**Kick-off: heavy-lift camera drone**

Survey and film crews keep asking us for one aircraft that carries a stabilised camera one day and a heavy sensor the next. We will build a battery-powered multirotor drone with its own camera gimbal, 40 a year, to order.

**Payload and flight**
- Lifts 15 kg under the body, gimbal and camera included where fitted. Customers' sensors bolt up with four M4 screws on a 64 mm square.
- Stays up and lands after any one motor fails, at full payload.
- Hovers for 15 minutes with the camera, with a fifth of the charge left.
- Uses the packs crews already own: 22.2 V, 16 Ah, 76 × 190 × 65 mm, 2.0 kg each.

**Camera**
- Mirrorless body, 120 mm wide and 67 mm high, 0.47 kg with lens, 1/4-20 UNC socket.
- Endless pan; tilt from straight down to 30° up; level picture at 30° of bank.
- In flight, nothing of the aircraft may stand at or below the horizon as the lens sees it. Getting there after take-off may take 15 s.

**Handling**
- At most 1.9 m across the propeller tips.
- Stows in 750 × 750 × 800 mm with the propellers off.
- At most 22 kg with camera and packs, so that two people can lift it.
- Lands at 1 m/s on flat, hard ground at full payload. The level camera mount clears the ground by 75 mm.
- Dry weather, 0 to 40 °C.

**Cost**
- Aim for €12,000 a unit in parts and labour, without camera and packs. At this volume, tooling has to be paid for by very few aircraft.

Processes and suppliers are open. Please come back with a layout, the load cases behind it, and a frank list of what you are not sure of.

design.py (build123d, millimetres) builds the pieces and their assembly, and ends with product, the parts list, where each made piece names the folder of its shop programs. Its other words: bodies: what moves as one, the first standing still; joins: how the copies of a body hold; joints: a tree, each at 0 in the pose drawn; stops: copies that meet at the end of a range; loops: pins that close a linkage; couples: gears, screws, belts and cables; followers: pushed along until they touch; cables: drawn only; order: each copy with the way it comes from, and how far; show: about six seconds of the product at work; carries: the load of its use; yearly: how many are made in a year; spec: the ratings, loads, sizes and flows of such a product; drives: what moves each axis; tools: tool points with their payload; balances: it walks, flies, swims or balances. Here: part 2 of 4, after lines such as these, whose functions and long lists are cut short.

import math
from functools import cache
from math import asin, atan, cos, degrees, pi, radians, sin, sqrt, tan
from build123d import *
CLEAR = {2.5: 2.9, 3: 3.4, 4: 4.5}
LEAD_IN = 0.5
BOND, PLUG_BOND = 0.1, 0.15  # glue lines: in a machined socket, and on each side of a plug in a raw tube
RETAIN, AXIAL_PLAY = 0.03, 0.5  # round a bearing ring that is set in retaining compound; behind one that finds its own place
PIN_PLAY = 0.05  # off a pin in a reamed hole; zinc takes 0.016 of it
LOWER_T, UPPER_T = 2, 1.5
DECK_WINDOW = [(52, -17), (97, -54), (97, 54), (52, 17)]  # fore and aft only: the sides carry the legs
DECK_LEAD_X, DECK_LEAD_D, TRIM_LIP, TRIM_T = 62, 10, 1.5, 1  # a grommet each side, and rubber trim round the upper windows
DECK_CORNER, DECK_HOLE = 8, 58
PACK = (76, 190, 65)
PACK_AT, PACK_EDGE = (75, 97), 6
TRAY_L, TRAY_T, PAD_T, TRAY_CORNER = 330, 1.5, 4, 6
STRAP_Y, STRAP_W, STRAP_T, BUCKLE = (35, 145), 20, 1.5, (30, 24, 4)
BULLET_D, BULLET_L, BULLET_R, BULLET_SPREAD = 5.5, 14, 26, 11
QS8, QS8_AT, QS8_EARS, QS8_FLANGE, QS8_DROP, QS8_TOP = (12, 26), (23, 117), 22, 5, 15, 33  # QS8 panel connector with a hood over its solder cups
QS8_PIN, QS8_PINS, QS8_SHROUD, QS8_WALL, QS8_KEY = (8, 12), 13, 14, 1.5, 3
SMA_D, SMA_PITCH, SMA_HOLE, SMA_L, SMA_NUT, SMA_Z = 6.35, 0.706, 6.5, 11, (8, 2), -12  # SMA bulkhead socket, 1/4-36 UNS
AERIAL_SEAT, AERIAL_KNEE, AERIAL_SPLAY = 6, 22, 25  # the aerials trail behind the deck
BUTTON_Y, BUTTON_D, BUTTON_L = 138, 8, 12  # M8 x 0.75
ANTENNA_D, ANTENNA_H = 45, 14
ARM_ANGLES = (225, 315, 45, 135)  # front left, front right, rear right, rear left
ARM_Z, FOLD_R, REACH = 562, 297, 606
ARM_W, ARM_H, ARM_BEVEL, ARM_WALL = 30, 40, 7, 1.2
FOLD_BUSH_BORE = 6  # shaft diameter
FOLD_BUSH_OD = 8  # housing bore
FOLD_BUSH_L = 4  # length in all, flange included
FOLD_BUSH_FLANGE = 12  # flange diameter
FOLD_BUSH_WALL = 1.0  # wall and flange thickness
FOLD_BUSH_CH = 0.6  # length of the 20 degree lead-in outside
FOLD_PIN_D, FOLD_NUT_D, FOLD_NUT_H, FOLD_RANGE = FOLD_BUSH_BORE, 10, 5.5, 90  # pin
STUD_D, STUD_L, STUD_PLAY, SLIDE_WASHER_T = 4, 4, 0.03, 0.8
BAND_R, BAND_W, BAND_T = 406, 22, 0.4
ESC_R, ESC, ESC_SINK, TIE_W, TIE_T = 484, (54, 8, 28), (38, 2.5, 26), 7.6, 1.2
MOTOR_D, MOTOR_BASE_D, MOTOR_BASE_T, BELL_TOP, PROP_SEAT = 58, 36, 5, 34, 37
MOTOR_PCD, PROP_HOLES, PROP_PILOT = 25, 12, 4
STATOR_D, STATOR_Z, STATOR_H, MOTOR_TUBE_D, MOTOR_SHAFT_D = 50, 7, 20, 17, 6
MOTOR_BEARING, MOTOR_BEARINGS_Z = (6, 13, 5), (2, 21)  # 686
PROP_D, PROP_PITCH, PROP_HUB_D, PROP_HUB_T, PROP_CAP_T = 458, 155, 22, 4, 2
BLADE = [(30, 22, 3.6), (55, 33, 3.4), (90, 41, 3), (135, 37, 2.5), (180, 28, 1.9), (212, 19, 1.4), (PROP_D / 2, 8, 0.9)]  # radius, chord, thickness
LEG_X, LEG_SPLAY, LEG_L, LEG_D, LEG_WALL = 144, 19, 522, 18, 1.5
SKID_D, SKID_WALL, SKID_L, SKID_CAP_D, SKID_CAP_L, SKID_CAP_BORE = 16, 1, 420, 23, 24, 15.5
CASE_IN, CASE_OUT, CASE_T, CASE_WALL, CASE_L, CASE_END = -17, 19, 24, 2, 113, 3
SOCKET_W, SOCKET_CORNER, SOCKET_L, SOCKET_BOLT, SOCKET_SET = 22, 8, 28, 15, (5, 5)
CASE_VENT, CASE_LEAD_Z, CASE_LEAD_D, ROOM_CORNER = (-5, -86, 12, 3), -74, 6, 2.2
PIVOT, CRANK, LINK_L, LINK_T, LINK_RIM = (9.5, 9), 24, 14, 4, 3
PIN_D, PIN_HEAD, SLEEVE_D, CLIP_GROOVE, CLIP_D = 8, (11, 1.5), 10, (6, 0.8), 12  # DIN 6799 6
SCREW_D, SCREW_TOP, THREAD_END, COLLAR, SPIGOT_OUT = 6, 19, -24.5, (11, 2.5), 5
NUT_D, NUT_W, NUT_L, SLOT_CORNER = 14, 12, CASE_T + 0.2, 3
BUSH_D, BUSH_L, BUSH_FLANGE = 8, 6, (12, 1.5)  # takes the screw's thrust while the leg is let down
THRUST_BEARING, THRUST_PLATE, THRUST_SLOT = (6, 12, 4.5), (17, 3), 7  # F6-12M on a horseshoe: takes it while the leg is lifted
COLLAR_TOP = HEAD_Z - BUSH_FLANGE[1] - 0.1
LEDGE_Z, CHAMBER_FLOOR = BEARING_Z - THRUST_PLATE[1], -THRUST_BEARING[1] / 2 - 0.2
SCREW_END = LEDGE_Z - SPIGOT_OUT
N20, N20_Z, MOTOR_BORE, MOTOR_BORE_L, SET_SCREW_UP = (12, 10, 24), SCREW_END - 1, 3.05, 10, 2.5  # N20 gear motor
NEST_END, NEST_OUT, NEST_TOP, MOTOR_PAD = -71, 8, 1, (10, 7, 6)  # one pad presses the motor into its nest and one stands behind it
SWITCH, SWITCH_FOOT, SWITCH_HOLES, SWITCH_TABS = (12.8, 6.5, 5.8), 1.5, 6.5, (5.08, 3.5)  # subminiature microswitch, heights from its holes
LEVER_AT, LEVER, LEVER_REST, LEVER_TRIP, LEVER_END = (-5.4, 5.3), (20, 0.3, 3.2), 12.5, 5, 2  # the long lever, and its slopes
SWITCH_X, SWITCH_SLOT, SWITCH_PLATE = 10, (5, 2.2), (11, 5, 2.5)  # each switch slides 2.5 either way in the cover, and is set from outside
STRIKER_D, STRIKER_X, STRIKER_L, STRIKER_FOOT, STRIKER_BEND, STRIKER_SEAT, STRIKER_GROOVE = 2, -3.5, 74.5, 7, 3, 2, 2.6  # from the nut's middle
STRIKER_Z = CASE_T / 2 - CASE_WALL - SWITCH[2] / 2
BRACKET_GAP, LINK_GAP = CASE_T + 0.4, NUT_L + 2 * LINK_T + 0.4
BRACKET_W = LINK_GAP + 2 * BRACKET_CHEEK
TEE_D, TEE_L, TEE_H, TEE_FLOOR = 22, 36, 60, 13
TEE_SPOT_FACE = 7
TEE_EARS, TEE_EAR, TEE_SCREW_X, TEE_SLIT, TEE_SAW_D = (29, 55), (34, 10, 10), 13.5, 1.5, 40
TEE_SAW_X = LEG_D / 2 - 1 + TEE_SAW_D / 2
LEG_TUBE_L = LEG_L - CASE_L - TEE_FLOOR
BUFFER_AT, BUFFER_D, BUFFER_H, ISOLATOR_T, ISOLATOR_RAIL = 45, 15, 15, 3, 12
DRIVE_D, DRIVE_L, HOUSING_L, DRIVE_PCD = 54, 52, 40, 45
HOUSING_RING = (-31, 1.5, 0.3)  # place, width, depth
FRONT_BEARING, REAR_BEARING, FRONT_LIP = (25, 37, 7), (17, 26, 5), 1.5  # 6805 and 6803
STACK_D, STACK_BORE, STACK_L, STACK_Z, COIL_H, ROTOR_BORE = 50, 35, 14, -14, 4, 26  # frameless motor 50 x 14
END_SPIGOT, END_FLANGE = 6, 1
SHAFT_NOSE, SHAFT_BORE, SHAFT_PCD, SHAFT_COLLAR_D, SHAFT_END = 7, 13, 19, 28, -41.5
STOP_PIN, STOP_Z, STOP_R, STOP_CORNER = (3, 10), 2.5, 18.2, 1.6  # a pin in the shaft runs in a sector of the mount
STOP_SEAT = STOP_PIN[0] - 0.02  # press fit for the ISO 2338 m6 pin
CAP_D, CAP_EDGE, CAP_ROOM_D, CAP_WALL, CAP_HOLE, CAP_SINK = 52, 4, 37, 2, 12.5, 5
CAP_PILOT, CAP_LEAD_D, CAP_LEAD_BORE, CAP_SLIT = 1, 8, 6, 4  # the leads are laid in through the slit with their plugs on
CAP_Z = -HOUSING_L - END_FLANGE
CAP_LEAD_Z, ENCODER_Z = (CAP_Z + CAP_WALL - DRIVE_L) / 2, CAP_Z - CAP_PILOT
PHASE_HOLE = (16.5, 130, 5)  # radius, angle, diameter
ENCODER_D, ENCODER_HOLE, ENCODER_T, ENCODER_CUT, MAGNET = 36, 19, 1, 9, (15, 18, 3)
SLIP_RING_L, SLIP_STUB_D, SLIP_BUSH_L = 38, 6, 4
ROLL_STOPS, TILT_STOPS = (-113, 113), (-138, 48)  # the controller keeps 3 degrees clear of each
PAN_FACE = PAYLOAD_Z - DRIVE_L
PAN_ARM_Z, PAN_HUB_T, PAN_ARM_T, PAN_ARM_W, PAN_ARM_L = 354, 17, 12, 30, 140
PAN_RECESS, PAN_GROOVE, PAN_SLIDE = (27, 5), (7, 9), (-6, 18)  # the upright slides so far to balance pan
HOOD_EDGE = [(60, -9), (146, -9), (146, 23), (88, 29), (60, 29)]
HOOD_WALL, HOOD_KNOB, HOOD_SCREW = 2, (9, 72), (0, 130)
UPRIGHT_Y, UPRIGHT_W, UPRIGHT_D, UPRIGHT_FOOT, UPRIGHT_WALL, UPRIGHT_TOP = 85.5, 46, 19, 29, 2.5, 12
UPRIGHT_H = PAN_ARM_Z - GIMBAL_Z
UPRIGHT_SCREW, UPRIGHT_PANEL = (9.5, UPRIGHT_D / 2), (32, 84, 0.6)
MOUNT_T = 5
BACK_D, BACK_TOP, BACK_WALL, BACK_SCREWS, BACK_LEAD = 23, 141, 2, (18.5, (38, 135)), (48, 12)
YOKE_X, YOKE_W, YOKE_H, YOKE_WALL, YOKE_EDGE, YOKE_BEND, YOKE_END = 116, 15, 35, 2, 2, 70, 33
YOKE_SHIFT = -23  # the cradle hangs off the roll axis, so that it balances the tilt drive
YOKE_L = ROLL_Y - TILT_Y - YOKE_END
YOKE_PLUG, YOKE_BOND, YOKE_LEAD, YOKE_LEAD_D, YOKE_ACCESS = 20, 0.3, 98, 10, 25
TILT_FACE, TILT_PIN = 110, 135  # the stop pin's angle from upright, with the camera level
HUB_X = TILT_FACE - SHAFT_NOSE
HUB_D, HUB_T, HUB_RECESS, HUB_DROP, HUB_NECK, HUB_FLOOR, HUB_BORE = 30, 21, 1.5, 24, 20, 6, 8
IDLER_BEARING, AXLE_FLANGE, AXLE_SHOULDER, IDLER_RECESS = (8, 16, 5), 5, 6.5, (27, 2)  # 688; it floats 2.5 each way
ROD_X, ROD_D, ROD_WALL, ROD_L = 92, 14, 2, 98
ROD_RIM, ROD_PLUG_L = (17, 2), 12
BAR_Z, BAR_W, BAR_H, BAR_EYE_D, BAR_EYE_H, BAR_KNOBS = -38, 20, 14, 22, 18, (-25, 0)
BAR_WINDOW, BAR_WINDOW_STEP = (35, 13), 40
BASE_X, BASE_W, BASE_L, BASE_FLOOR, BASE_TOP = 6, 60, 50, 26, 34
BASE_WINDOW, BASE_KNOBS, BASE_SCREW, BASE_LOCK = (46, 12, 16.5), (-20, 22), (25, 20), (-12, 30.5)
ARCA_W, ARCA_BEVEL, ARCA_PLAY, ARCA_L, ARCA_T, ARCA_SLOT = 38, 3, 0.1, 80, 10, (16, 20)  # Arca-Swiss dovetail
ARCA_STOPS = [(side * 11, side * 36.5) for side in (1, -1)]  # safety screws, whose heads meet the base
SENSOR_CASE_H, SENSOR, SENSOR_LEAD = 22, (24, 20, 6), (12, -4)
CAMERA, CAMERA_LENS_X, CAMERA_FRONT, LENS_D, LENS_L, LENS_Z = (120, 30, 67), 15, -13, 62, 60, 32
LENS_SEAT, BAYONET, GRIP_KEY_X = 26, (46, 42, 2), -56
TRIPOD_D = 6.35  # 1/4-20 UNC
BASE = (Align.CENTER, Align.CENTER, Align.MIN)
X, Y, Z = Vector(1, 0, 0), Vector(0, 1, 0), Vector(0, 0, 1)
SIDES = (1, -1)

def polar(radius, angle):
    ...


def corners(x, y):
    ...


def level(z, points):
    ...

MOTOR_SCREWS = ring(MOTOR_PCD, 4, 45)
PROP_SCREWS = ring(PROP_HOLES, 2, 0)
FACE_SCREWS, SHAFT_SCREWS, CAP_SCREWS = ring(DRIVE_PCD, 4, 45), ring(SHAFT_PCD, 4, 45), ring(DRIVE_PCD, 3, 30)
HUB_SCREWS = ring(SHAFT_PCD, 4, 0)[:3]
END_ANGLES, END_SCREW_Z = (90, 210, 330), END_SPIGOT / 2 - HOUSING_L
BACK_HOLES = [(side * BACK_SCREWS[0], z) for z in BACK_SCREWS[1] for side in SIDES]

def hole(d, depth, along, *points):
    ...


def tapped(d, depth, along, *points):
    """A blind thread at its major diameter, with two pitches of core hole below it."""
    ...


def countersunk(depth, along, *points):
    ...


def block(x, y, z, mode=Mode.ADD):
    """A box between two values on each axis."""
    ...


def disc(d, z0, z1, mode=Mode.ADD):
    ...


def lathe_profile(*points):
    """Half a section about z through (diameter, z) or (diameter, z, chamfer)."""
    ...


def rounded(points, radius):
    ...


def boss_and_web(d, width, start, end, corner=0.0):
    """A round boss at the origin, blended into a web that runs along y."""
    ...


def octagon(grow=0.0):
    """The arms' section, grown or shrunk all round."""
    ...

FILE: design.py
def make_anchor_pin():
    """Stands in one cheek and holds one link, as the housing swings between them; z = 0 is the cheek's outer face."""
    (head, high), shank, end = PIN_HEAD, PIN_D - PIN_PLAY, (BRACKET_W - BRACKET_GAP) / 2
    with BuildPart() as pin:
        revolve(lathe_profile((0, 0), (head, 0), (head, high), (shank, high), (shank, end, 0.3), (0, end)))
    return pin.part


def make_thrust_bush():
    """z = 0 is the head's underside."""
    flange, thick = BUSH_FLANGE
    with BuildPart() as bush:
        revolve(lathe_profile((SCREW_D, -thick), (flange, -thick), (flange, 0), (BUSH_D - RETAIN, 0), (BUSH_D - RETAIN, BUSH_L, 0.3), (SCREW_D, BUSH_L)))
    return bush.part


def make_thrust_plate():
    """Slides in under the bearing from the cover's side, which y looks to, and rests on two ledges."""
    (wide, thick), top = THRUST_PLATE, CASE_T / 2 - CASE_WALL - 0.1
    step = STRIKER_X + STRIKER_GROOVE / 2, STRIKER_Z - STRIKER_GROOVE / 2  # lets the striker by
    with BuildPart() as plate:
        with BuildSketch():
            Polygon((-wide / 2, CHAMBER_FLOOR), (wide / 2, CHAMBER_FLOOR), (wide / 2, top), (step[0], top), step, (-wide / 2, step[1]), align=None)
            with Locations((0, CHAMBER_FLOOR)):
                SlotCenterToCenter(-2 * CHAMBER_FLOOR, THRUST_SLOT, rotation=90, mode=Mode.SUBTRACT)
        extrude(amount=thick)
    return plate.part


def make_lead_screw():
    """M6 screw with a thrust collar, and a bore for the motor's shaft; z as in the leg.
    Crest, journal and spigot are all turned under size, so that they pass the bush and the bearing when plated."""
    shank, (collar, thick) = SCREW_D - PIN_PLAY, COLLAR
    with BuildPart() as screw:
        revolve(lathe_profile((0, SCREW_END), (shank, SCREW_END, 0.3), (shank, COLLAR_TOP - thick), (collar, COLLAR_TOP - thick), (collar, COLLAR_TOP), (shank, COLLAR_TOP), (shank, SCREW_TOP, LEAD_IN), (0, SCREW_TOP)))
        hole(MOTOR_BORE, MOTOR_BORE_L, Z, (0, 0, SCREW_END))
        hole(2.5, SCREW_D / 2, -Y, (0, 0, SCREW_END + SET_SCREW_UP))
    return screw.part


def make_trunnion_nut():
    """Its two flats run in the housing's slot."""
    half = [(NUT_D, NUT_L / 2), (PIN_D - PIN_PLAY, NUT_L / 2), (PIN_D - PIN_PLAY, NUT_L / 2 + LINK_T, 0.3), (0, NUT_L / 2 + LINK_T)]
    with BuildPart() as nut:
        revolve(lathe_profile(*half, *[(p[0], -p[1], *p[2:]) for p in reversed(half)]))
        Box(NUT_W, 2 * NUT_D, LINK_GAP, mode=Mode.INTERSECT)
        hole(SCREW_D, NUT_D, Y, (0, -NUT_D / 2, 0))
        hole(STRIKER_D + PIN_PLAY, NUT_D, -Y, (STRIKER_X, STRIKER_SEAT, STRIKER_Z))
    return nut.part


def make_striker_wire():
    """Hangs from the nut, and its foot works the two end switches; y = 0 is the nut's middle."""
    with BuildPart() as wire:
        with BuildLine() as path:
            FilletPolyline((0, STRIKER_SEAT), (0, -STRIKER_L), (STRIKER_FOOT, -STRIKER_L), radius=STRIKER_BEND)
        with BuildSketch(Plane.XZ.offset(-STRIKER_SEAT)):
            Circle(STRIKER_D / 2)
        sweep(path=path.wire())
    return wire.part


def make_retract_link():
    with BuildPart() as link:
        with BuildSketch():
            with Locations((LINK_L / 2, 0)):
                SlotCenterToCenter(LINK_L, PIN_D + 2 * LINK_RIM)
        extrude(amount=LINK_T)
        hole(PIN_D, LINK_T, Z, (0, 0, 0), (LINK_L, 0, 0))
    return link.part


def make_switch_plate():
    """One nut for both screws of an end switch."""
    with BuildPart() as plate:
        with BuildSketch():
            SlotOverall(*SWITCH_PLATE[:2])
        extrude(amount=SWITCH_PLATE[2])
        hole(2, SWITCH_PLATE[2], Z, *[(side * SWITCH_HOLES / 2, 0, 0) for side in SIDES])
    return plate.part


def make_motor_pad():
    with BuildPart() as pad:
        Box(*MOTOR_PAD, align=BASE)
    return pad.part


def make_round_tube(d, length, wall):
    with BuildPart() as tube:
        disc(d, 0, length)
        disc(d - 2 * wall, 0, length, Mode.SUBTRACT)
    return tube.part


def make_leg_tube():
    stock = make_round_tube(LEG_D, LEG_TUBE_L, LEG_WALL)
    with BuildPart() as tube:
        add(stock)
        hole(CLEAR[3], LEG_D, Y, (0, -LEG_D / 2, LEG_TUBE_L - SOCKET_BOLT))
    return tube.part


def make_skid():
    return make_round_tube(SKID_D, SKID_L, SKID_WALL)


def make_skid_tee():
    """The skid runs along y through the origin; the slit socket pinches the leg."""
    ears = boss_and_web(TEE_D, TEE_EAR[1], -TEE_EAR[0] / 2, TEE_EAR[0] / 2)
    with BuildPart() as tee:
        Cylinder(TEE_D / 2, TEE_L, rotation=(90, 0, 0))
        block((-TEE_D / 2, TEE_D / 2), (-TEE_D / 2, TEE_D / 2), (0, TEE_FLOOR))
        disc(TEE_D, TEE_FLOOR, TEE_H)
        for z in TEE_EARS:
            extrude(Plane((0, 0, z), x_dir=Y) * ears, TEE_EAR[2] / 2, both=True)
        for side in SIDES:
            hole(TEE_SPOT_FACE, TEE_D / 2, side * Y, *[(TEE_SCREW_X, side * TEE_EAR[1] / 2, z) for z in TEE_EARS])
        hole(SKID_D + BOND, TEE_L, Y, (0, -TEE_L / 2, 0))
        hole(LEG_D + BOND, TEE_H, Z, (0, 0, TEE_FLOOR))
        with BuildSketch(Plane.XZ):
            with Locations((TEE_SAW_X, TEE_EARS[0] + TEE_H / 2)):
                SlotCenterToCenter(TEE_H, TEE_SAW_D, rotation=90)
        extrude(amount=TEE_SLIT / 2, both=True, mode=Mode.SUBTRACT)
        hole(CLEAR[3], TEE_EAR[1] / 2, -Y, *[(TEE_SCREW_X, 0, z) for z in TEE_EARS])
        hole(3, TEE_EAR[1] / 2, Y, *[(TEE_SCREW_X, 0, z) for z in TEE_EARS])
    return tee.part


# ---- Gimbal drive, three alike ----

def make_drive_housing():
    seat, bore, (z, wide, deep) = -FRONT_LIP - FRONT_BEARING[2], STACK_D + 0.05, HOUSING_RING
    with BuildPart() as housing:
        revolve(lathe_profile((FRONT_BEARING[1] - 3.5, 0), (DRIVE_D, 0, 1), (DRIVE_D, -HOUSING_L), (bore, -HOUSING_L, LEAD_IN), (bore, STACK_Z), (STACK_D - 2, STACK_Z), (STACK_D - 2, seat),
                              (FRONT_BEARING[1] + RETAIN, seat, 0.3), (FRONT_BEARING[1] + RETAIN, -FRONT_LIP), (FRONT_BEARING[1] - 3.5, -FRONT_LIP)))
        revolve(lathe_profile((DRIVE_D - 2 * deep, z), (DRIVE_D, z), (DRIVE_D, z + wide), (DRIVE_D - 2 * deep, z + wide)), mode=Mode.SUBTRACT)
        tapped(3, 6, -Z, *level(0, FACE_SCREWS))
        for angle in END_ANGLES:
            hole(CLEAR[2.5], 4, -Vector(polar(1, angle)), (*polar(DRIVE_D / 2, angle), END_SCREW_Z))
    return housing.part


def make_drive_shaft():
    collar, rotor = -FRONT_LIP - FRONT_BEARING[2], STACK_Z + 2
    rotor_end, journal = rotor - STACK_L - 4, END_SPIGOT - HOUSING_L
    front, rear, pilot, end = FRONT_BEARING[0] - RETAIN, REAR_BEARING[0] - RETAIN, MAGNET[0] - 0.05, SHAFT_END - MAGNET[2]
    with BuildPart() as shaft:
        revolve(lathe_profile((SHAFT_BORE, SHAFT_NOSE), (front, SHAFT_NOSE, LEAD_IN), (front, collar), (SHAFT_COLLAR_D, collar), (SHAFT_COLLAR_D, rotor), (ROTOR_BORE - 0.04, rotor),
                              (ROTOR_BORE - 0.04, rotor_end, LEAD_IN), (19.5, rotor_end), (19.5, journal), (rear, journal), (rear, SHAFT_END, 0.3), (pilot, SHAFT_END), (pilot, end, 0.3), (SHAFT_BORE, end)))
        tapped(3, 7, -Z, *level(SHAFT_NOSE, SHAFT_SCREWS))
        hole(STOP_SEAT, front, Y, (0, 0, STOP_Z))
    return shaft.part


def make_bearing_plate():
    face = END_SPIGOT - HOUSING_L
    seat = face - REAR_BEARING[2] - AXIAL_PLAY
    with BuildPart() as plate:
        revolve(lathe_profile((REAR_BEARING[1] + RETAIN, face, 0.3), (STACK_D, face, LEAD_IN), (STACK_D, -HOUSING_L), (DRIVE_D, -HOUSING_L), (DRIVE_D, CAP_Z),
                              (CAP_ROOM_D - 0.04, CAP_Z), (CAP_ROOM_D - 0.04, ENCODER_Z, 0.3), (REAR_BEARING[1] - 2.5, ENCODER_Z), (REAR_BEARING[1] - 2.5, seat), (REAR_BEARING[1] + RETAIN, seat)))
        hole(2.5, face - CAP_Z, Z, *level(CAP_Z, CAP_SCREWS))
        hole(PHASE_HOLE[2], face - ENCODER_Z, Z, (*polar(*PHASE_HOLE[:2]), ENCODER_Z))
        for angle in END_ANGLES:
            tapped(2.5, 5, -Vector(polar(1, angle)), (*polar(STACK_D / 2, angle), END_SCREW_Z))
    return plate.part


def make_drive_cap():
    with BuildPart() as cap:
        disc(CAP_D, -DRIVE_L, CAP_Z)
        fillet(cap.edges().sort_by(Axis.Z)[0], CAP_EDGE)
        disc(CAP_ROOM_D, CAP_WALL - DRIVE_L, CAP_Z, Mode.SUBTRACT)
        hole(CAP_HOLE, CAP_WALL, Z, (0, 0, -DRIVE_L))
        hole(CLEAR[2.5], DRIVE_L, Z, *level(-DRIVE_L, CAP_SCREWS))
        hole(5, CAP_SINK, Z, *level(-DRIVE_L, CAP_SCREWS))
        hole(CAP_LEAD_D, CAP_D / 2, Y, (0, 0, CAP_LEAD_Z))
        block((-CAP_SLIT / 2, CAP_SLIT / 2), (0, CAP_D), (CAP_LEAD_Z, CAP_Z), Mode.SUBTRACT)
    return cap.part


def make_encoder_board():
    with BuildPart() as board:
        with BuildSketch():
            Circle(ENCODER_D / 2)
            Circle(ENCODER_HOLE / 2, mode=Mode.SUBTRACT)
            split(bisect_by=Plane.XZ.offset(-ENCODER_CUT / 2), keep=Keep.TOP)
        extrude(amount=ENCODER_T)
    return board.part


# ---- Gimbal links ----

def stop_window(start, end):
    """Room for a drive's shaft, and for its stop pin between those two angles."""
    reach = STOP_R + STOP_PIN[0]
    with BuildSketch() as window:
        Polygon((0, 0), *[polar(2 * STOP_R, start + (end - start) * k / 4) for k in range(5)], align=None)
        for angle in (start, end):
            Rectangle(reach, STOP_PIN[0], rotation=angle, align=(Align.MIN, Align.CENTER))
        Circle(STOP_R, mode=Mode.INTERSECT)
        fillet([v for v in window.vertices() if Vector(v).length > STOP_R - 0.01 and min((Vector(v) - Vector(polar(STOP_R, a))).length for a in (start, end)) < STOP_PIN[0]], STOP_CORNER)
        Circle(FRONT_BEARING[0] / 2 + 1)
    return window.sketch


def make_pan_arm():
    seat, (near, far) = PAN_FACE - SHAFT_NOSE - PAN_ARM_Z, [UPRIGHT_Y + UPRIGHT_SCREW[1] + shift for shift in PAN_SLIDE]
    with BuildPart() as arm:
        extrude(boss_and_web(DRIVE_D, PAN_ARM_W, 0, PAN_ARM_L, 4), PAN_ARM_T)
        disc(DRIVE_D, PAN_ARM_T, PAN_HUB_T)
        disc(FRONT_BEARING[0] + 0.1, seat, PAN_HUB_T, Mode.SUBTRACT)
        disc(PAN_RECESS[0], 0, PAN_RECESS[1], Mode.SUBTRACT)
        with BuildSketch():
            with Locations((0, far / 2)):
                SlotCenterToCenter(far, PAN_GROOVE[0], rotation=90)
        extrude(amount=PAN_GROOVE[1], mode=Mode.SUBTRACT)
        hole(SHAFT_BORE, PAN_HUB_T, Z, (0, 0, 0))
        hole(CLEAR[3], seat, Z, *level(0, SHAFT_SCREWS))
        with BuildSketch():
            with Locations(*[(side * UPRIGHT_SCREW[0], (near + far) / 2) for side in SIDES]):
                SlotCenterToCenter(far - near, CLEAR[4], rotation=90)
        extrude(amount=PAN_ARM_T, mode=Mode.SUBTRACT)
        hole(4, PAN_ARM_T, Z, *level(0, (HOOD_KNOB, HOOD_SCREW)))
    return arm.part


def make_pan_hood():
    """Covers the pan arm's tail; z = 0 is the arm's top."""
    (front, skirt), (back, _), (_, low), (ridge, high), _ = HOOD_EDGE
    wall, half = HOOD_WALL, UPRIGHT_W / 2
    inner = [(front + wall, skirt - 8), (back - wall, skirt - 8), (back - wall, low - wall), (ridge, high - wall), (front + wall, high - wall)]
    with BuildPart() as hood:
        with BuildSketch(Plane.YZ) as side:
            Polygon(*HOOD_EDGE, align=None)
            fillet(side.vertices().group_by(Axis.X)[-1], 11)
        extrude(amount=half, both=True)
        fillet([e for e in hood.edges() if abs(e.center().X) > half - 0.1 and e.center().Z > skirt + 0.1 and e.center().Y > front + 0.1], 3)
        with BuildSketch(Plane.YZ) as room:
            Polygon(*inner, align=None)
            fillet(room.vertices().group_by(Axis.X)[-1].sort_by(Axis.Y)[-1], 11 - wall)
            split(bisect_by=Plane((back - wall - 7, skirt, 0), z_dir=(-1, 1, 0)), keep=Keep.TOP)
        extrude(amount=half - wall - 0.5, both=True, mode=Mode.SUBTRACT)
        with Locations((*HOOD_KNOB, 0)):
            Cylinder(4.5, high - 1, align=BASE)
        with Locations((*HOOD_SCREW, 0)):
            Cylinder(6, low - 0.5, align=BASE)
        block((-PAN_ARM_W / 2 - 0.3, PAN_ARM_W / 2 + 0.3), (front, PAN_ARM_L + 0.5), (skirt, 0), Mode.SUBTRACT)
        hole(CLEAR[4], high, Z, *level(0, (HOOD_KNOB, HOOD_SCREW)))
        hole(8, high, Z, (*HOOD_SCREW, 4))
    return hood.part


def make_upright():
    """Origin on the roll axis, in its front face."""
    half, top = UPRIGHT_W / 2, UPRIGHT_H - UPRIGHT_TOP
    with BuildPart() as upright:
        extrude(Plane.XZ * boss_and_web(DRIVE_D, UPRIGHT_W, 0, UPRIGHT_H), -MOUNT_T)
        block((-half, half), (0, UPRIGHT_D), (UPRIGHT_FOOT, UPRIGHT_H))
        with BuildSketch(Plane.XZ.offset(-UPRIGHT_D)) as room:
            low, high = BACK_SCREWS[1]
            with Locations((0, (UPRIGHT_FOOT + UPRIGHT_WALL + top) / 2)):
                RectangleRounded(2 * BACK_SCREWS[0] - 8, top - UPRIGHT_FOOT - UPRIGHT_WALL, 3.5)
            with Locations((0, (low + high) / 2)):
                RectangleRounded(UPRIGHT_W - 2 * UPRIGHT_WALL, high - low - 8, 3.5)
        extrude(amount=UPRIGHT_D - UPRIGHT_WALL, mode=Mode.SUBTRACT)
        block((-PAN_GROOVE[0] / 2, PAN_GROOVE[0] / 2), (5, UPRIGHT_D), (top, UPRIGHT_H), Mode.SUBTRACT)  # way for the leads
        with BuildSketch(Plane.XZ):
            with Locations((0, (low + high) / 2 + 6)):
                RectangleRounded(*UPRIGHT_PANEL[:2], 8)
        extrude(amount=-UPRIGHT_PANEL[2], mode=Mode.SUBTRACT)
        extrude(Plane.XZ * stop_window(*[90 + angle for angle in ROLL_STOPS]), MOUNT_T, dir=Y, mode=Mode.SUBTRACT)
        countersunk(MOUNT_T, Y, *[(x, 0, z) for x, z in FACE_SCREWS])
        tapped(2.5, 7, -Y, *[(x, UPRIGHT_D, z) for x, z in BACK_HOLES])
        tapped(4, 9, -Z, *[(side * UPRIGHT_SCREW[0], UPRIGHT_SCREW[1], UPRIGHT_H) for side in SIDES])
    return upright.part


def make_upright_cover():
    half, wall = UPRIGHT_W / 2, BACK_WALL
    with BuildPart() as cover:
        block((-half, half), (0, BACK_D), (UPRIGHT_FOOT, BACK_TOP))
        fillet(cover.faces().sort_by(Axis.Y)[-1].edges(), 5)
        with BuildPart(mode=Mode.SUBTRACT) as room:
            block((wall - half, half - wall), (0, BACK_D - wall), (UPRIGHT_FOOT + wall, BACK_TOP - wall))
            fillet(room.faces().sort_by(Axis.Y)[-1].edges(), 5 - wall)
        block((-half, half), (0, wall), (BACK_TOP, UPRIGHT_H))
        with Locations(*[Location(Plane((x, 0, z), z_dir=Y)) for x, z in BACK_HOLES]):
            Cylinder(4, BACK_D - 3.5, align=BASE)
        hole(CLEAR[2.5], BACK_D, Y, *[(x, 0, z) for x, z in BACK_HOLES])
        hole(5.4, BACK_D, Y, *[(x, 4, z) for x, z in BACK_HOLES])
        hole(BACK_LEAD[1], wall, -Y, (0, BACK_D, BACK_LEAD[0]))
        with Locations(*[(0, BACK_D, z) for z in range(80, 125, 8)]):
            Box(22, 3 * wall, 2, mode=Mode.SUBTRACT)  # vents
    return cover.part


def make_roll_arm():
    """A box tube bent to a U; origin on the roll axis, in its rear face."""
    back, (right, left) = -YOKE_W / 2, [YOKE_SHIFT + side * YOKE_X for side in SIDES]
    with BuildPart() as arm:
        with BuildLine() as path:
            FilletPolyline((left, -YOKE_L), (left, back), (right, back), (right, -YOKE_L), radius=YOKE_BEND)
        with BuildSketch(Plane((left, -YOKE_L, 0), x_dir=X, z_dir=Y)):
            RectangleRounded(YOKE_W, YOKE_H, YOKE_EDGE)
            Rectangle(YOKE_W - 2 * YOKE_WALL, YOKE_H - 2 * YOKE_WALL, mode=Mode.SUBTRACT)
        sweep(path=path.wire())
        hole(SHAFT_BORE, YOKE_WALL, -Y, (0, 0, 0))
        hole(CLEAR[3], YOKE_WALL, -Y, *[(x, 0, z) for x, z in SHAFT_SCREWS])
        hole(YOKE_ACCESS, YOKE_WALL, Y, (0, -YOKE_W, 0))
        for side, x in zip(SIDES, (right, left)):
            hole(CLEAR[3], YOKE_WALL, -side * X, (x + side * YOKE_W / 2, YOKE_PLUG / 2 - YOKE_L, 0))
        hole(YOKE_LEAD_D, YOKE_WALL, -X, (right + YOKE_W / 2, -YOKE_LEAD, 0))
        hole(CASE_LEAD_D, YOKE_WALL, Z, (left, -YOKE_LEAD, -YOKE_H / 2))
    return arm.part


def yoke_plug(middle):
    """The tongue that enters the roll arm: y = 0 is the tilt axis, which runs along z.
    Both mounts are bonded with one mandrel through their bores; the thick glue line takes up a degree of error in the bends."""
    half, high = (size / 2 - YOKE_WALL - YOKE_BOND for size in (YOKE_W, YOKE_H))
    block((-high, high), (YOKE_END, YOKE_END + YOKE_PLUG), (middle - half, middle + half))
    hole(3, YOKE_W, Z, (0, YOKE_END + YOKE_PLUG / 2, middle - YOKE_W / 2))


def make_tilt_mount():
    middle = YOKE_X - TILT_FACE
    with BuildPart() as mount:
        extrude(boss_and_web(DRIVE_D, YOKE_H, 0, YOKE_END), -MOUNT_T)
        block((-YOKE_H / 2, YOKE_H / 2), (DRIVE_D / 2 + 1, YOKE_END), (0, middle + YOKE_W / 2))
        yoke_plug(middle)
        extrude(stop_window(*[180 - TILT_PIN - angle for angle in reversed(TILT_STOPS)]), MOUNT_T, dir=-Z, mode=Mode.SUBTRACT)
        countersunk(MOUNT_T, Z, *level(-MOUNT_T, FACE_SCREWS))
    return mount.part


def make_idler_mount():
    """The bearing slides in its bore, so the cross bar alone sets the cradle's width."""
    with BuildPart() as mount:
        with BuildSketch():
            Circle(YOKE_H / 2)
            with Locations((0, YOKE_END / 2)):
                Rectangle(YOKE_H, YOKE_END)
        extrude(amount=YOKE_W / 2, both=True)
        yoke_plug(0)
        hole(IDLER_BEARING[1] + RETAIN, YOKE_W, Z, (0, 0, -YOKE_W / 2))
        hole(*IDLER_RECESS, Z, (0, 0, -YOKE_W / 2))
    return mount.part


def make_idler_axle():
    shoulder = AXLE_FLANGE + AXLE_SHOULDER
    end = shoulder + IDLER_BEARING[2] - 0.1
    with BuildPart() as axle:
        revolve(lathe_profile((4, 0), (FRONT_BEARING[0], 0, LEAD_IN), (FRONT_BEARING[0], AXLE_FLANGE), (10.4, AXLE_FLANGE), (10.4, shoulder), (IDLER_BEARING[0] - RETAIN, shoulder), (IDLER_BEARING[0] - RETAIN, end, 0.3), (4, end)))
        hole(3, AXLE_FLANGE, Z, *level(0, HUB_SCREWS))
    return axle.part


def make_cradle_hub():
    """z = 0 lies on the shaft's end; the rod hangs toward -y."""
    with BuildPart() as hub:
        extrude(Pos(0, 0, -HUB_RECESS) * boss_and_web(HUB_D, HUB_NECK, -HUB_DROP, 0, 2), HUB_T + HUB_RECESS)
        disc(FRONT_BEARING[0] + 0.1, -HUB_RECESS, 0, Mode.SUBTRACT)
        hole(CLEAR[3], HUB_T, Z, *level(0, HUB_SCREWS))
        hole(HUB_BORE, HUB_T, Z, (0, 0, 0))  # the camera's lead comes in on the axis
        hole(ROD_D + BOND, HUB_DROP - HUB_FLOOR, Y, (0, -HUB_DROP, HUB_X - ROD_X))
    return hub.part


def make_cradle_rod():
    return make_round_tube(ROD_D, ROD_L, ROD_WALL)


def make_rod_plug():
    """Bonded into the rod's end; its rim stops a cross bar whose knobs are loose."""
    spigot, (rim, thick) = ROD_D - 2 * (ROD_WALL + PLUG_BOND), ROD_RIM
    with BuildPart() as plug:
        revolve(lathe_profile((0, -ROD_PLUG_L), (spigot, -ROD_PLUG_L, LEAD_IN), (spigot, 0), (rim, 0), (rim, thick, LEAD_IN), (0, thick)))
    return plug.part


def make_cross_bar():
    eyes = [(-ROD_X, 0, -BAR_H / 2), (ROD_X, 0, -BAR_H / 2)]
    with BuildPart() as bar:
        Box(2 * ROD_X, BAR_W, BAR_H)
        with Locations(*eyes):
            Cylinder(BAR_EYE_D / 2, BAR_EYE_H, align=BASE)
        with BuildSketch():
            with GridLocations(BAR_WINDOW_STEP, 1, 4, 1):
                SlotOverall(*BAR_WINDOW)
        extrude(amount=BAR_H, both=True, mode=Mode.SUBTRACT)
        hole(ROD_D + 0.1, BAR_EYE_H, Z, *eyes)
        for (x, _, _), angle in zip(eyes, BAR_KNOBS):
            hole(4, BAR_EYE_D / 2 + 1, Vector(polar(1, angle - 90)), (x, 0, 1))
    return bar.part


def dovetail(grow, top):
    """The Arca-Swiss section, standing on y = 0."""
    half = ARCA_W / 2 + grow
    side = [(half, 0), (half - ARCA_BEVEL, ARCA_BEVEL), (half - ARCA_BEVEL, top)]
    with BuildSketch() as section:
        Polygon(*side, *[(-x, y) for x, y in reversed(side)], align=None)
    return section.sketch


def make_camera_base():
    """Sits over the cross bar, whose middle is the origin."""
    foot = -BAR_H / 2 - 0.1
    with BuildPart() as base:
        with BuildSketch(Plane.XY.offset(foot)):
            RectangleRounded(BASE_W, BASE_L, 4)
        extrude(amount=BASE_TOP - foot)
        block((-BASE_W, BASE_W), (-BAR_W / 2 - 0.05, BAR_W / 2 + 0.05), (foot, BAR_H / 2), Mode.SUBTRACT)
        extrude(Plane.XZ * Pos(0, BASE_FLOOR) * dovetail(ARCA_PLAY, BASE_TOP), BASE_L, both=True, mode=Mode.SUBTRACT)
        with BuildSketch(Plane.XZ):
            with Locations((0, BASE_WINDOW[2])):
                SlotOverall(*BASE_WINDOW[:2])
        extrude(amount=BASE_L, both=True, mode=Mode.SUBTRACT)
        hole(4, BASE_L / 2, -Y, *[(x, 0, 0) for x in BASE_KNOBS])
        hole(4, BASE_W / 2, X, (0, *BASE_LOCK))
        tapped(2.5, 6, Z, *level(foot, corners(*BASE_SCREW)))
    return base.part

def make_camera_plate():
    with BuildPart() as plate:
        extrude(Plane.XZ * dovetail(0, ARCA_T), ARCA_L / 2, both=True)
        block((-ARCA_W / 2 + 0.5, ARCA_W / 2 - 0.5), (-ARCA_L, ARCA_L), (0, ARCA_T), Mode.INTERSECT)
        for width, depth in ((TRIPOD_D + 0.25, ARCA_T), (13, ARCA_T / 2)):
            with BuildSketch():
                with Locations((0, ARCA_SLOT[0])):
                    SlotCenterToCenter(ARCA_SLOT[1], width, rotation=90)
            extrude(amount=depth, mode=Mode.SUBTRACT)
        tapped(3, 7, Z, *level(0, ARCA_STOPS))
    return plate.part


def make_sensor_case():
    """Closes the camera base from below; z = 0 is its rim."""
    with BuildPart() as case:
        with BuildSketch():
            RectangleRounded(BASE_W, BASE_L, 4)
        extrude(amount=-SENSOR_CASE_H)
        fillet(case.edges().group_by(Axis.Z)[0], 2)
        with BuildSketch():
            RectangleRounded(BASE_W - 4, BASE_L - 4, 2)
            with Locations(*corners(*BASE_SCREW)):
                RectangleRounded(9, 9, 3, mode=Mode.SUBTRACT)
        extrude(amount=2 - SENSOR_CASE_H, mode=Mode.SUBTRACT)
        hole(CLEAR[2.5], SENSOR_CASE_H, -Z, *level(0, corners(*BASE_SCREW)))
        hole(5.4, SENSOR_CASE_H, -Z, *level(-4, corners(*BASE_SCREW)))
        hole(5, 2, X, (-BASE_W / 2, *SENSOR_LEAD))
    return case.part


# ---- Bought parts ----

HEADS = {"ISO4762": {2: (3.8, 2, 1.5), 2.5: (4.5, 2.5, 2), 3: (5.5, 3, 2.5), 4: (7, 4, 3)}, "ISO7380": {2.5: (4.7, 1.4, 1.5), 3: (5.7, 1.65, 2), 4: (7.6, 2.2, 2.5)}}


def key_socket(across, top, depth):
    with Locations((0, 0, top - depth)):
        add(Solid.extrude(Face(Wire.make_polygon([(*polar(across / sqrt(3), 60 * k), 0) for k in range(6)])), (0, 0, depth)), mode=Mode.SUBTRACT)


def make_screw(standard, d, length):
    with BuildPart() as screw:
        if standard == "ISO4026":
            disc(d, -length, 0)
            key_socket(d / 2, 0, length / 2)
        elif standard == "ISO10642":
            revolve(lathe_profile((0, -length), (d, -length), (d, -0.62 * d), (2.24 * d, 0), (0, 0)))
            key_socket(2, 0, 1.1)
        else:
            head, high, key = HEADS[standard][d]
            crown = [(head, high, 0.1 * d)] if standard == "ISO4762" else [(head, 0.15 * high), (0.85 * head, 0.55 * high), (0.5 * head, high)]
            revolve(lathe_profile((0, -length), (d, -length), (d, 0), (head, 0), *crown, (0, high)))
            key_socket(key, high, 0.55 * high)
    return screw.part


def make_tapping_screw(d, length):
    with BuildPart() as screw:
        revolve(lathe_profile((0, -length), (0.6, -length), (d, 0.8 * d - length), (d, 0), (5.5, 0), (5.5, 2.4, 1), (0, 2.4)))
        key_socket(2, 2.4, 1.3)
    return screw.part


def make_lock_nut():
    with BuildPart() as nut:
        with BuildSketch():
            RegularPolygon(5.5 / 2, 6, major_radius=False)
        extrude(amount=2.4)
        disc(5.2, 2.4, 4)
        disc(3, 0, 4, Mode.SUBTRACT)
    return nut.part


def make_fold_nut():
    """Flanged, with a nylon insert in its collar."""
    with BuildPart() as nut:
        with BuildSketch():
            RegularPolygon(7 / 2, 6, major_radius=False)
        extrude(amount=FOLD_NUT_H - 1.5)
        disc(FOLD_NUT_D, 0, 1)
        disc(6.6, 0, FOLD_NUT_H)
        disc(4, 0, FOLD_NUT_H, Mode.SUBTRACT)
    return nut.part


def make_dowel(d, length):
    with BuildPart() as pin:
        revolve(lathe_profile((0, 0), (d, 0, d / 10), (d, length, d / 10), (0, length)))
    return pin.part


def make_ring(bore, outside, width):
    """Washers, spacers, plain bushes, ring magnets and rods."""
    with BuildPart() as part:
        disc(outside, 0, width)
        if bore:
            disc(bore, 0, width, Mode.SUBTRACT)
    return part.part


def make_bearing_ring(size, inner):
    bore, outside, width = size
    between, near, far = bore + 0.32 * (outside - bore), 0.35 * width, 0.65 * width
    with BuildPart() as race:
        if inner:
            revolve(lathe_profile((bore, 0, 0.25), (between, 0), (between, near), (between - 0.8, near), (between - 0.8, far), (between, far), (between, width), (bore, width, 0.25)))
        else:  # with its shields
            balls = [(between + 0.2, far - 0.02), (between - 0.7, far - 0.02), (between - 0.7, near + 0.02), (between + 0.2, near + 0.02)]
            revolve(lathe_profile((between + 0.2, 0.3), (outside - 3, 0.3), (outside - 3, 0), (outside, 0, 0.25), (outside, width, 0.25), (outside - 3, width), (outside - 3, width - 0.3), (between + 0.2, width - 0.3), *balls))
    return race.part


def make_fold_bush_bush():
    lead = FOLD_BUSH_CH * math.tan(math.radians(20))
    with BuildPart() as bush:
        with Locations((0, 0, FOLD_BUSH_WALL - FOLD_BUSH_L)):
            Cylinder(FOLD_BUSH_OD / 2, FOLD_BUSH_L, align=(Align.CENTER, Align.CENTER, Align.MIN))
        chamfer(bush.edges().filter_by(GeomType.CIRCLE).sort_by(Axis.Z)[0], FOLD_BUSH_CH, lead, reference=bush.faces().filter_by(GeomType.CYLINDER)[0])
        Cylinder(FOLD_BUSH_FLANGE / 2, FOLD_BUSH_WALL, align=(Align.CENTER, Align.CENTER, Align.MIN))
        Cylinder(FOLD_BUSH_BORE / 2, 3 * FOLD_BUSH_L, mode=Mode.SUBTRACT)
        fillet(bush.edges().filter_by(GeomType.CIRCLE).group_by(Axis.Z)[-1].sort_by(SortBy.RADIUS)[0], 0.9 * FOLD_BUSH_WALL)  # the bend
        with Locations((0, -FOLD_BUSH_FLANGE / 2, 0)):
            Box(0.1 + 0.008 * FOLD_BUSH_OD, FOLD_BUSH_FLANGE, 3 * FOLD_BUSH_L, mode=Mode.SUBTRACT)  # the joint
    return bush.part


def make_thrust_race(turning):
    """The housing's washer, or the shaft's with the ring of caged balls."""
    bore, outside, high = THRUST_BEARING
    washer = 0.3 * high
    with BuildPart() as race:
        if turning:
            revolve(lathe_profile((bore, high), (outside - 0.2, high), (outside - 0.2, high - washer), (outside - 2, high - washer), (outside - 2, washer), (bore + 2, washer), (bore + 2, high - washer), (bore, high - washer)))
        else:
            revolve(lathe_profile((bore + 0.2, 0), (outside, 0), (outside, washer), (bore + 0.2, washer)))
    return race.part


def make_o_ring(bore, cord):
    with BuildPart() as seal:
        Torus((bore + cord) / 2, cord / 2)
    return seal.part


def make_thin_nut(d, across, thick):
    with BuildPart() as nut:
        with BuildSketch():
            RegularPolygon(across / 2, 6, major_radius=False)
            Circle(d / 2, mode=Mode.SUBTRACT)
        extrude(amount=thick)
    return nut.part


def make_e_clip():
    groove = CLIP_GROOVE[0] / 2
    mouth = [polar(groove, 33), (1.1 * groove, CLIP_D / 2)]
    with BuildPart() as clip:
        with BuildSketch():
            Circle(CLIP_D / 2)
            Circle(groove, mode=Mode.SUBTRACT)
            Polygon((0, 0), *mouth, *[(-x, y) for x, y in reversed(mouth)], align=None, mode=Mode.SUBTRACT)
        extrude(amount=0.7)
    return clip.part


def make_latch_stud():
    with BuildPart() as stud:
        revolve(lathe_profile((0, -4), (3, -4), (3, 0), (STUD_D - STUD_PLAY, 0), (STUD_D - STUD_PLAY, STUD_L), (7, STUD_L), (7, STUD_L + 3, 0.3), (0, STUD_L + 3)))
        key_socket(2, STUD_L + 3, 1.8)
    return stud.part


def make_thumb_screw(length):
    with BuildPart() as screw:
        revolve(lathe_profile((0, -length), (4, -length), (4, 0), (16, 0, 0.4), (16, 3.5, 0.4), (0, 3.5)))
        with PolarLocations(8.3, 16):
            Cylinder(0.8, 3.5, align=BASE, mode=Mode.SUBTRACT)
    return screw.part


def make_camera_screw():
    with BuildPart() as screw:
        revolve(lathe_profile((0, -9.5), (TRIPOD_D, -9.5), (TRIPOD_D, 0), (11, 0), (11, 3.5, 1), (0, 3.5)))
        key_socket(4, 3.5, 2)
    return screw.part


def make_module(size, edge):
    """Cased electronics, packs, sleeved fuses and foam pads."""
    with BuildPart() as module:
        Box(*size, align=BASE)
        if edge:
            fillet(module.edges(), edge)
    return module.part


def make_pack_strap():
    low, high = -PAD_T - TRAY_T, PACK[2]
    with BuildPart() as strap:
        for grow, mode in ((STRAP_T, Mode.ADD), (0, Mode.SUBTRACT)):
            with BuildSketch(Plane.XZ) as loop:
                with Locations((0, (low + high) / 2)):
                    Rectangle(PACK[0] + 2 * grow, high - low + 2 * grow)
                fillet(loop.vertices().group_by(Axis.Y)[-1], PACK_EDGE + grow)
            extrude(amount=STRAP_W / 2, both=True, mode=mode)
        with Locations((0, 0, high + STRAP_T)):
            Box(*BUCKLE, align=BASE)
        chamfer(strap.edges().group_by(Axis.Z)[-1].filter_by(Axis.Y), BUCKLE[2] - 1)
    return strap.part


def keyed_section(grow=0.0):
    """Two cut corners, at the plus pole's end, let the pack's plug in one way only."""
    with BuildSketch() as section:
        Rectangle(QS8[0] + 2 * grow, QS8[1] + 2 * grow)
        chamfer(section.vertices().group_by(Axis.Y)[-1], QS8_KEY + grow * (2 - sqrt(2)))
    return section.sketch


def make_pack_socket():
    """The aircraft's half: two pins, sunk in a shroud."""
    with BuildPart() as socket:
        with BuildSketch():
            SlotOverall(QS8_EARS + 6, 6)
        extrude(amount=QS8_FLANGE)
        extrude(keyed_section(QS8_WALL), QS8_FLANGE + QS8_SHROUD)
        extrude(Plane.XY.offset(QS8_FLANGE) * keyed_section(0.1), QS8_SHROUD, mode=Mode.SUBTRACT)
        with Locations(*[(0, side * QS8_PINS / 2, QS8_FLANGE) for side in SIDES]):
            Cylinder(QS8_PIN[0] / 2, QS8_PIN[1], align=BASE)
        with BuildSketch():
            RectangleRounded(*QS8, 1)
        extrude(amount=-QS8_DROP)
        hole(2.5, QS8_FLANGE, Z, *[(side * QS8_EARS / 2, 0, 0) for side in SIDES])
    return socket.part


def make_pack_plug():
    """The pack's live half: its contacts lie at the bottom of two holes."""
    rim = QS8_FLANGE + QS8_SHROUD
    with BuildPart() as plug:
        extrude(Plane.XY.offset(QS8_FLANGE) * keyed_section(), QS8_SHROUD)
        extrude(Plane.XY.offset(rim) * keyed_section(QS8_WALL), QS8_TOP - rim)
        hole(QS8_PIN[0], QS8_PIN[1] + 0.5, Z, *[(0, side * QS8_PINS / 2, QS8_FLANGE) for side in SIDES])
    return plug.part


def make_bullet_socket():
    with BuildPart() as socket:
        with Locations((BULLET_L / 2, 0, BULLET_D / 2)):
            Cylinder(BULLET_D / 2, BULLET_L, rotation=(0, 90, 0))
        block((0, BULLET_L / 2), (-2, 2), (0, 2))  # solder foot
    return socket.part


def make_arming_button():
    with BuildPart() as button:
        revolve(lathe_profile((0, -BUTTON_L), (BUTTON_D, -BUTTON_L), (BUTTON_D, 0), (11, 0), (11, 2), (6, 2), (6, 5, 0.5), (0, 5)))
    return button.part


def make_antenna():
    with BuildPart() as antenna:
        disc(ANTENNA_D, 0, ANTENNA_H)
        chamfer(antenna.edges().sort_by(Axis.Z)[0], 4)
        fillet(antenna.edges().sort_by(Axis.Z)[-1], 7)
    return antenna.part


def make_aerial_socket():
    """z = 0 is the inner face of the tail plate."""
    with BuildPart() as socket:
        with BuildSketch():
            RegularPolygon(SMA_NUT[0] / 2, 6, major_radius=False)
        extrude(amount=-SMA_NUT[1])
        disc(4, -8, 0)
        disc(SMA_D, 0, SMA_L)
    return socket.part


def make_aerial(length, tip_d, tip_l, splay):
    """Screws on the socket; beyond its knee it leans toward x."""
    with BuildPart() as aerial:
        disc(9.5, AERIAL_SEAT, AERIAL_KNEE)
        disc(SMA_D, AERIAL_SEAT, SMA_L, Mode.SUBTRACT)
        with Locations(Pos(0, 0, AERIAL_KNEE) * Rot(0, splay, 0)):
            Box(8, 7, 8)
            Cylinder(3, length - tip_l, align=BASE)
            with Locations((0, 0, length - tip_l)):
                Cylinder(tip_d / 2, tip_l, align=BASE)
    return aerial.part


def make_lead_clip(size, bore):
    wide, long, high = size
    with BuildPart() as clip:
        Box(wide, long, 0.8, align=BASE)
        Box(bore + 3, long, high, align=BASE)
        hole(bore, long, Y, (0, -long / 2, high / 2))
    return clip.part


def make_window_trim():
    """z = 0 is the plate's underside."""
    window = rounded(DECK_WINDOW, DECK_CORNER)
    with BuildPart() as trim:
        with BuildSketch(Plane.XY.offset(-TRIM_T)):
            offset(window, TRIM_LIP)
            offset(window, -TRIM_T, mode=Mode.SUBTRACT)
        extrude(amount=UPPER_T + 2 * TRIM_T)
        with BuildSketch():
            offset(window, 2 * TRIM_LIP)
            add(window, mode=Mode.SUBTRACT)
        extrude(amount=UPPER_T, mode=Mode.SUBTRACT)
    return trim.part


def make_buffer():
    with BuildPart() as buffer:
        disc(BUFFER_D, 0, BUFFER_H)
        hole(4, 5, Z, (0, 0, 0))
        hole(4, 5, -Z, (0, 0, BUFFER_H))
    return buffer.part


def make_marker_band():
    with BuildPart() as band:
        extrude(Plane.YZ * octagon(BAND_T), BAND_W)
        extrude(Plane.YZ * octagon(), BAND_W, mode=Mode.SUBTRACT)
    return band.part


def make_speed_controller():
    with BuildPart() as esc:
        with Locations((0, ESC[1] / 2, 0)):
            Box(*ESC)
        fillet(esc.edges().filter_by(Axis.X).group_by(Axis.Y)[-1], 1)
    return esc.part


def make_controller_sink():
    with BuildPart() as sink:
        with Locations((0, ESC[1] + ESC_SINK[1] / 2, 0)):
            Box(*ESC_SINK)
        with Locations(*[(0, ESC[1] + ESC_SINK[1], z) for z in range(-9, 10, 6)]):
            Box(ESC_SINK[0], 3, 2.5, mode=Mode.SUBTRACT)
    return sink.part


def make_controller_tie():
    quarter = [(ARM_W / 2 + ESC[1] + ESC_SINK[1], ESC_SINK[2] / 2), (ARM_W / 2 + ESC[1] - 1, ESC[2] / 2 + 0.8), (ARM_W / 2 - ARM_BEVEL, ARM_H / 2)]
    half = [(x, -y) for x, y in reversed(quarter)] + quarter
    with BuildPart() as tie:
        with BuildSketch(Plane.YZ):
            inside = Polygon(*half, *[(-x, -y) for x, y in half], align=None)
            offset(amount=TIE_T)
            add(inside, mode=Mode.SUBTRACT)
        extrude(amount=TIE_W / 2, both=True)
        block((-5, 5), (-4, 4), (-ARM_H / 2 - 6, -ARM_H / 2 - TIE_T))  # its head
    return tie.part


def make_motor_base():
    bore, top = MOTOR_BEARING[1], MOTOR_BEARINGS_Z[1] + MOTOR_BEARING[2]
    low, high = MOTOR_BEARINGS_Z[0] + MOTOR_BEARING[2], MOTOR_BEARINGS_Z[1]
    with BuildPart() as base:
        revolve(lathe_profile((bore, 0), (MOTOR_BASE_D, 0), (MOTOR_BASE_D + 8, MOTOR_BASE_T), (MOTOR_TUBE_D, MOTOR_BASE_T), (MOTOR_TUBE_D, top), (bore, top),
                              (bore, high), (bore - 2, high), (bore - 2, low), (bore, low)))
        hole(3, MOTOR_BASE_T, Z, *level(0, MOTOR_SCREWS))
    return base.part


def make_motor_stator():
    with BuildPart() as stator:
        disc(MOTOR_TUBE_D + 9, STATOR_Z, STATOR_Z + STATOR_H)
        with Locations((0, 0, STATOR_Z + STATOR_H / 2)):
            with PolarLocations(STATOR_D / 2 - 7.5, 12):
                Box(11, 6, STATOR_H + 3)  # coils
            with PolarLocations(STATOR_D / 2 - 1.4, 12):
                Box(1.6, 10, STATOR_H)  # pole shoes
        disc(MOTOR_TUBE_D, 0, BELL_TOP, Mode.SUBTRACT)
    return stator.part


def make_motor_bell():
    skirt, roof, shaft = MOTOR_BASE_T + 0.5, BELL_TOP - 2, MOTOR_SHAFT_D - 0.04
    with BuildPart() as bell:
        revolve(lathe_profile((0, 0.5), (8, 0.5), (8, MOTOR_BEARINGS_Z[0] - 0.05), (shaft, MOTOR_BEARINGS_Z[0] - 0.05), (shaft, 26.05), (8, 26.05), (8, 28), (20, 28), (20, roof), (MOTOR_D - 8, roof), (MOTOR_D - 3, STATOR_Z + STATOR_H),
                              (MOTOR_D - 3, skirt), (MOTOR_D, skirt), (MOTOR_D, 27), (MOTOR_D - 6, BELL_TOP), (PROP_HUB_D, BELL_TOP), (PROP_HUB_D, PROP_SEAT),
                              (PROP_PILOT, PROP_SEAT), (PROP_PILOT, PROP_SEAT + 3), (0, PROP_SEAT + 3)))
        with Locations((0, 0, STATOR_Z + STATOR_H / 2)):
            with PolarLocations(STATOR_D / 2 + 1.6, 14):
                Box(2.2, 9, STATOR_H)  # magnets
        with Locations((0, 0, roof - 2.5)):
            with PolarLocations(MOTOR_D / 2 - 5, 8, 22.5):
                Box(10, 7, 4.4, mode=Mode.SUBTRACT)  # vents
        hole(3, 6, -Z, *level(PROP_SEAT, PROP_SCREWS))
    return bell.part


def blade_section(radius, chord, thick, angle):
    with BuildSketch(Plane.YZ.offset(radius)) as section:
        with Locations((0, PROP_HUB_T / 2 + 0.5 - thick / 2 - chord / 2 * sin(radians(angle)))):
            Ellipse(chord / 2, thick / 2, rotation=angle)
    return section.sketch


@cache
def make_propeller_ccw():
    sections = [blade_section(PROP_HUB_D / 2 - 3, 13, PROP_HUB_T - 0.6, 0).moved(Pos(0, 0, -0.8))]
    sections += [blade_section(r, chord, thick, min(degrees(atan(PROP_PITCH / (2 * pi * r))), r / 2.4)) for r, chord, thick in BLADE]
    with BuildPart() as propeller:
        blade = loft(sections)
        add(blade, rotation=(0, 0, 180))
        disc(PROP_HUB_D + 1, -PROP_HUB_T, PROP_HUB_T, Mode.SUBTRACT)
        disc(PROP_HUB_D + 2, -PROP_HUB_T / 2, PROP_HUB_T / 2)
        hole(PROP_PILOT + 0.05, PROP_HUB_T, Z, (0, 0, -PROP_HUB_T / 2))
        hole(3.2, PROP_HUB_T, Z, *level(-PROP_HUB_T / 2, PROP_SCREWS))
    return propeller.part


def make_propeller_cw():
    other = make_propeller_ccw()
    with BuildPart() as propeller:
        mirror(other, Plane.XZ)
    return propeller.part


def make_retract_motor():
    with BuildPart() as motor:
        block((-N20[0] / 2, N20[0] / 2), (-N20[1] / 2, N20[1] / 2), (-9, 0))  # gearbox
        with BuildSketch(Plane.XY.offset(-9)):
            Circle(N20[0] / 2)
            Rectangle(N20[0], N20[1], mode=Mode.INTERSECT)
        extrude(amount=9 - N20[2])
        disc(4, 0, 0.8)
        disc(3.06, -4, 0.8, Mode.SUBTRACT)
        with Locations((-4, 0, -N20[2] - 1.5), (4, 0, -N20[2] - 1.5)):
            Box(0.4, 1.8, 3)  # terminals
    return motor.part


def make_retract_motor_shaft():
    with BuildPart() as shaft:
        disc(3, -3.9, 10)
        block((-2, 2), (-2, -1), (1, 10), Mode.SUBTRACT)
    return shaft.part


def make_end_switch():
    """The origin lies between its two holes."""
    (long, high, thick), (pitch, tab) = SWITCH, SWITCH_TABS
    with BuildPart() as switch:
        block((-long / 2, long / 2), (-SWITCH_FOOT, high - SWITCH_FOOT), (0, thick))
        chamfer(switch.edges().filter_by(Axis.Z), 0.4)
        hole(2.1, thick, Z, *[(side * SWITCH_HOLES / 2, 0, 0) for side in SIDES])
        with Locations((*LEVER_AT, thick / 2)):
            Cylinder(0.65, LEVER[2] + 0.2, mode=Mode.SUBTRACT)  # the lever's seat
        with Locations(*[(k * pitch, -SWITCH_FOOT - tab / 2, thick / 2) for k in (-1, 0, 1)]):
            Box(0.5, tab, 1.2)  # terminals
    return switch.part


def make_end_switch_lever():
    with BuildPart() as lever:
        Cylinder(0.6, LEVER[2])
        Box(*LEVER, align=(Align.MIN, Align.CENTER, Align.CENTER))
    return lever.part


def make_skid_cap():
    with BuildPart() as cap:
        disc(SKID_CAP_D, -SKID_CAP_L, 5)
        fillet(cap.edges().sort_by(Axis.Z)[-1], 7)
        disc(SKID_CAP_BORE, -SKID_CAP_L, 0, Mode.SUBTRACT)
    return cap.part


def make_grommet(hole_d, bore, wall, blind=False):
    """z = 0 is the wall's outer face."""
    flange, lip = hole_d + 3, 1.5
    skin = [(bore, 0.5), (0, 0.5), (0, lip)] if blind else [(bore, lip)]
    with BuildPart() as grommet:
        revolve(lathe_profile(*skin, (flange, lip, 0.5), (flange, 0), (hole_d, 0), (hole_d, -wall), (flange, -wall), (flange, -wall - lip, 0.5), (bore, -wall - lip)))
    return grommet.part


def make_drive_stator():
    with BuildPart() as stack:
        disc(STACK_D, -STACK_L, 0)
        disc(STACK_BORE, -STACK_L, 0, Mode.SUBTRACT)
        with PolarLocations(STACK_BORE / 2, 18):
            Box(2.4, 1.2, 2 * STACK_L, mode=Mode.SUBTRACT)  # slot mouths
    return stack.part


def make_drive_windings():
    outer, inner = STACK_D - 3.2, STACK_BORE + 2.6
    with BuildPart() as windings:
        for z, way in ((0, 1), (-STACK_L, -1)):
            revolve(lathe_profile((inner, z), (outer, z), (outer, z + way * COIL_H, 1.2), (inner, z + way * COIL_H, 1.2)))
    return windings.part


def make_drive_rotor():
    with BuildPart() as rotor:
        disc(STACK_BORE - 1.2, -STACK_L - 2, 2)
        disc(ROTOR_BORE, -STACK_L - 2, 2, Mode.SUBTRACT)
        with PolarLocations(STACK_BORE / 2, 20):
            Box(4, 0.5, 3 * STACK_L, mode=Mode.SUBTRACT)  # between the magnets
    return rotor.part


def make_slip_ring():
    with BuildPart() as capsule:
        disc(CAP_HOLE - 0.05, 0, SLIP_RING_L)
        disc(SLIP_STUB_D + 0.06, SLIP_RING_L - 8, SLIP_RING_L, Mode.SUBTRACT)
    return capsule.part


def make_slip_ring_rotor():
    with BuildPart() as rotor:
        disc(SLIP_STUB_D, SLIP_RING_L - 7.9, SLIP_RING_L + 1 + SLIP_BUSH_L)
    return rotor.part


def bayonet():
    """The lens's claw ring, behind its seat."""
    claw, neck, step = BAYONET
    return [(0, LENS_SEAT - 2 * step), (claw, LENS_SEAT - 2 * step), (claw, LENS_SEAT - step), (neck, LENS_SEAT - step), (neck, LENS_SEAT)]


def grip_key(mode):
    """The grip hooks into the camera's front."""
    block((GRIP_KEY_X - 5, GRIP_KEY_X + 5), (CAMERA_FRONT, CAMERA_FRONT + 2), (10, 40), mode)
    block((GRIP_KEY_X - 8, GRIP_KEY_X + 8), (CAMERA_FRONT + 2, CAMERA_FRONT + 4), (10, 40), mode)


def make_camera_body():
    """The origin is the tripod socket."""
    left, back = -CAMERA[0] / 2 - CAMERA_LENS_X, CAMERA_FRONT + CAMERA[1]
    lens_plane = Plane((0, CAMERA_FRONT, LENS_Z), z_dir=-Y)
    with BuildPart() as body:
        block((left, left + CAMERA[0]), (CAMERA_FRONT, back), (0, CAMERA[2] - 3))
        fillet(body.edges().filter_by(Axis.Z), 4)
        chamfer(body.edges().group_by(Axis.Z)[-1], 1.5)
        with Locations((left + 12, back - 11, CAMERA[2] - 4), (left + 33, back - 11, CAMERA[2] - 4)):
            Cylinder(9, 4, align=BASE)  # dials
        block((-10, 10), (CAMERA_FRONT + 8, back - 2), (CAMERA[2] - 4, CAMERA[2] - 1))  # shoe
        with Locations(lens_plane):
            Cylinder(LENS_D / 2, LENS_SEAT, align=BASE)  # mount and focus ring
        revolve(lens_plane * lathe_profile(*bayonet(), (0, LENS_SEAT)), Axis(lens_plane.origin, -Y), mode=Mode.SUBTRACT)
        grip_key(Mode.SUBTRACT)
        hole(TRIPOD_D, 6, Z, (0, 0, 0))
    return body.part


def make_camera_grip():
    left = -CAMERA[0] / 2 - CAMERA_LENS_X
    with BuildPart() as grip:
        block((left + 4, left + 34), (CAMERA_FRONT - 19, CAMERA_FRONT), (0, CAMERA[2] - 13))
        fillet(grip.edges().filter_by(Axis.Z).group_by(Axis.Y)[0], 12)
        with Locations((left + 19, CAMERA_FRONT - 9, CAMERA[2] - 13)):
            Cylinder(6, 4, align=BASE)  # shutter release
        grip_key(Mode.ADD)
    return grip.part


def make_camera_lens():
    with BuildPart() as lens:
        revolve(lathe_profile(*bayonet(), (LENS_D - 3, LENS_SEAT), (LENS_D - 3, 38, 1), (52, 38), (52, LENS_L, 1), (42, LENS_L), (40, LENS_L - 3), (26, LENS_L - 3), (22, LENS_L - 6), (0, LENS_L - 4)))
    return lens.part


# ---- Places ----

def facing(point, way):
    """A place whose z points that way: where a screw's head looks."""
    return Location(Plane(point, z_dir=way))


def all_facing(way, points):
    return [facing(p, way) for p in points]


def copies(shape, frames, *places):
    return [frame * place * shape for frame in frames for place in places or [Location()]]


WORLD, SIDEWAYS, OVER = [Location()], Rot(90, 0, 0), Rot(180, 0, 0)
ARMS = [Rot(0, 0, a) * Pos(0, 0, ARM_Z) for a in ARM_ANGLES]
FOLDS = [arm * Pos(FOLD_R, 0, 0) for arm in ARMS]
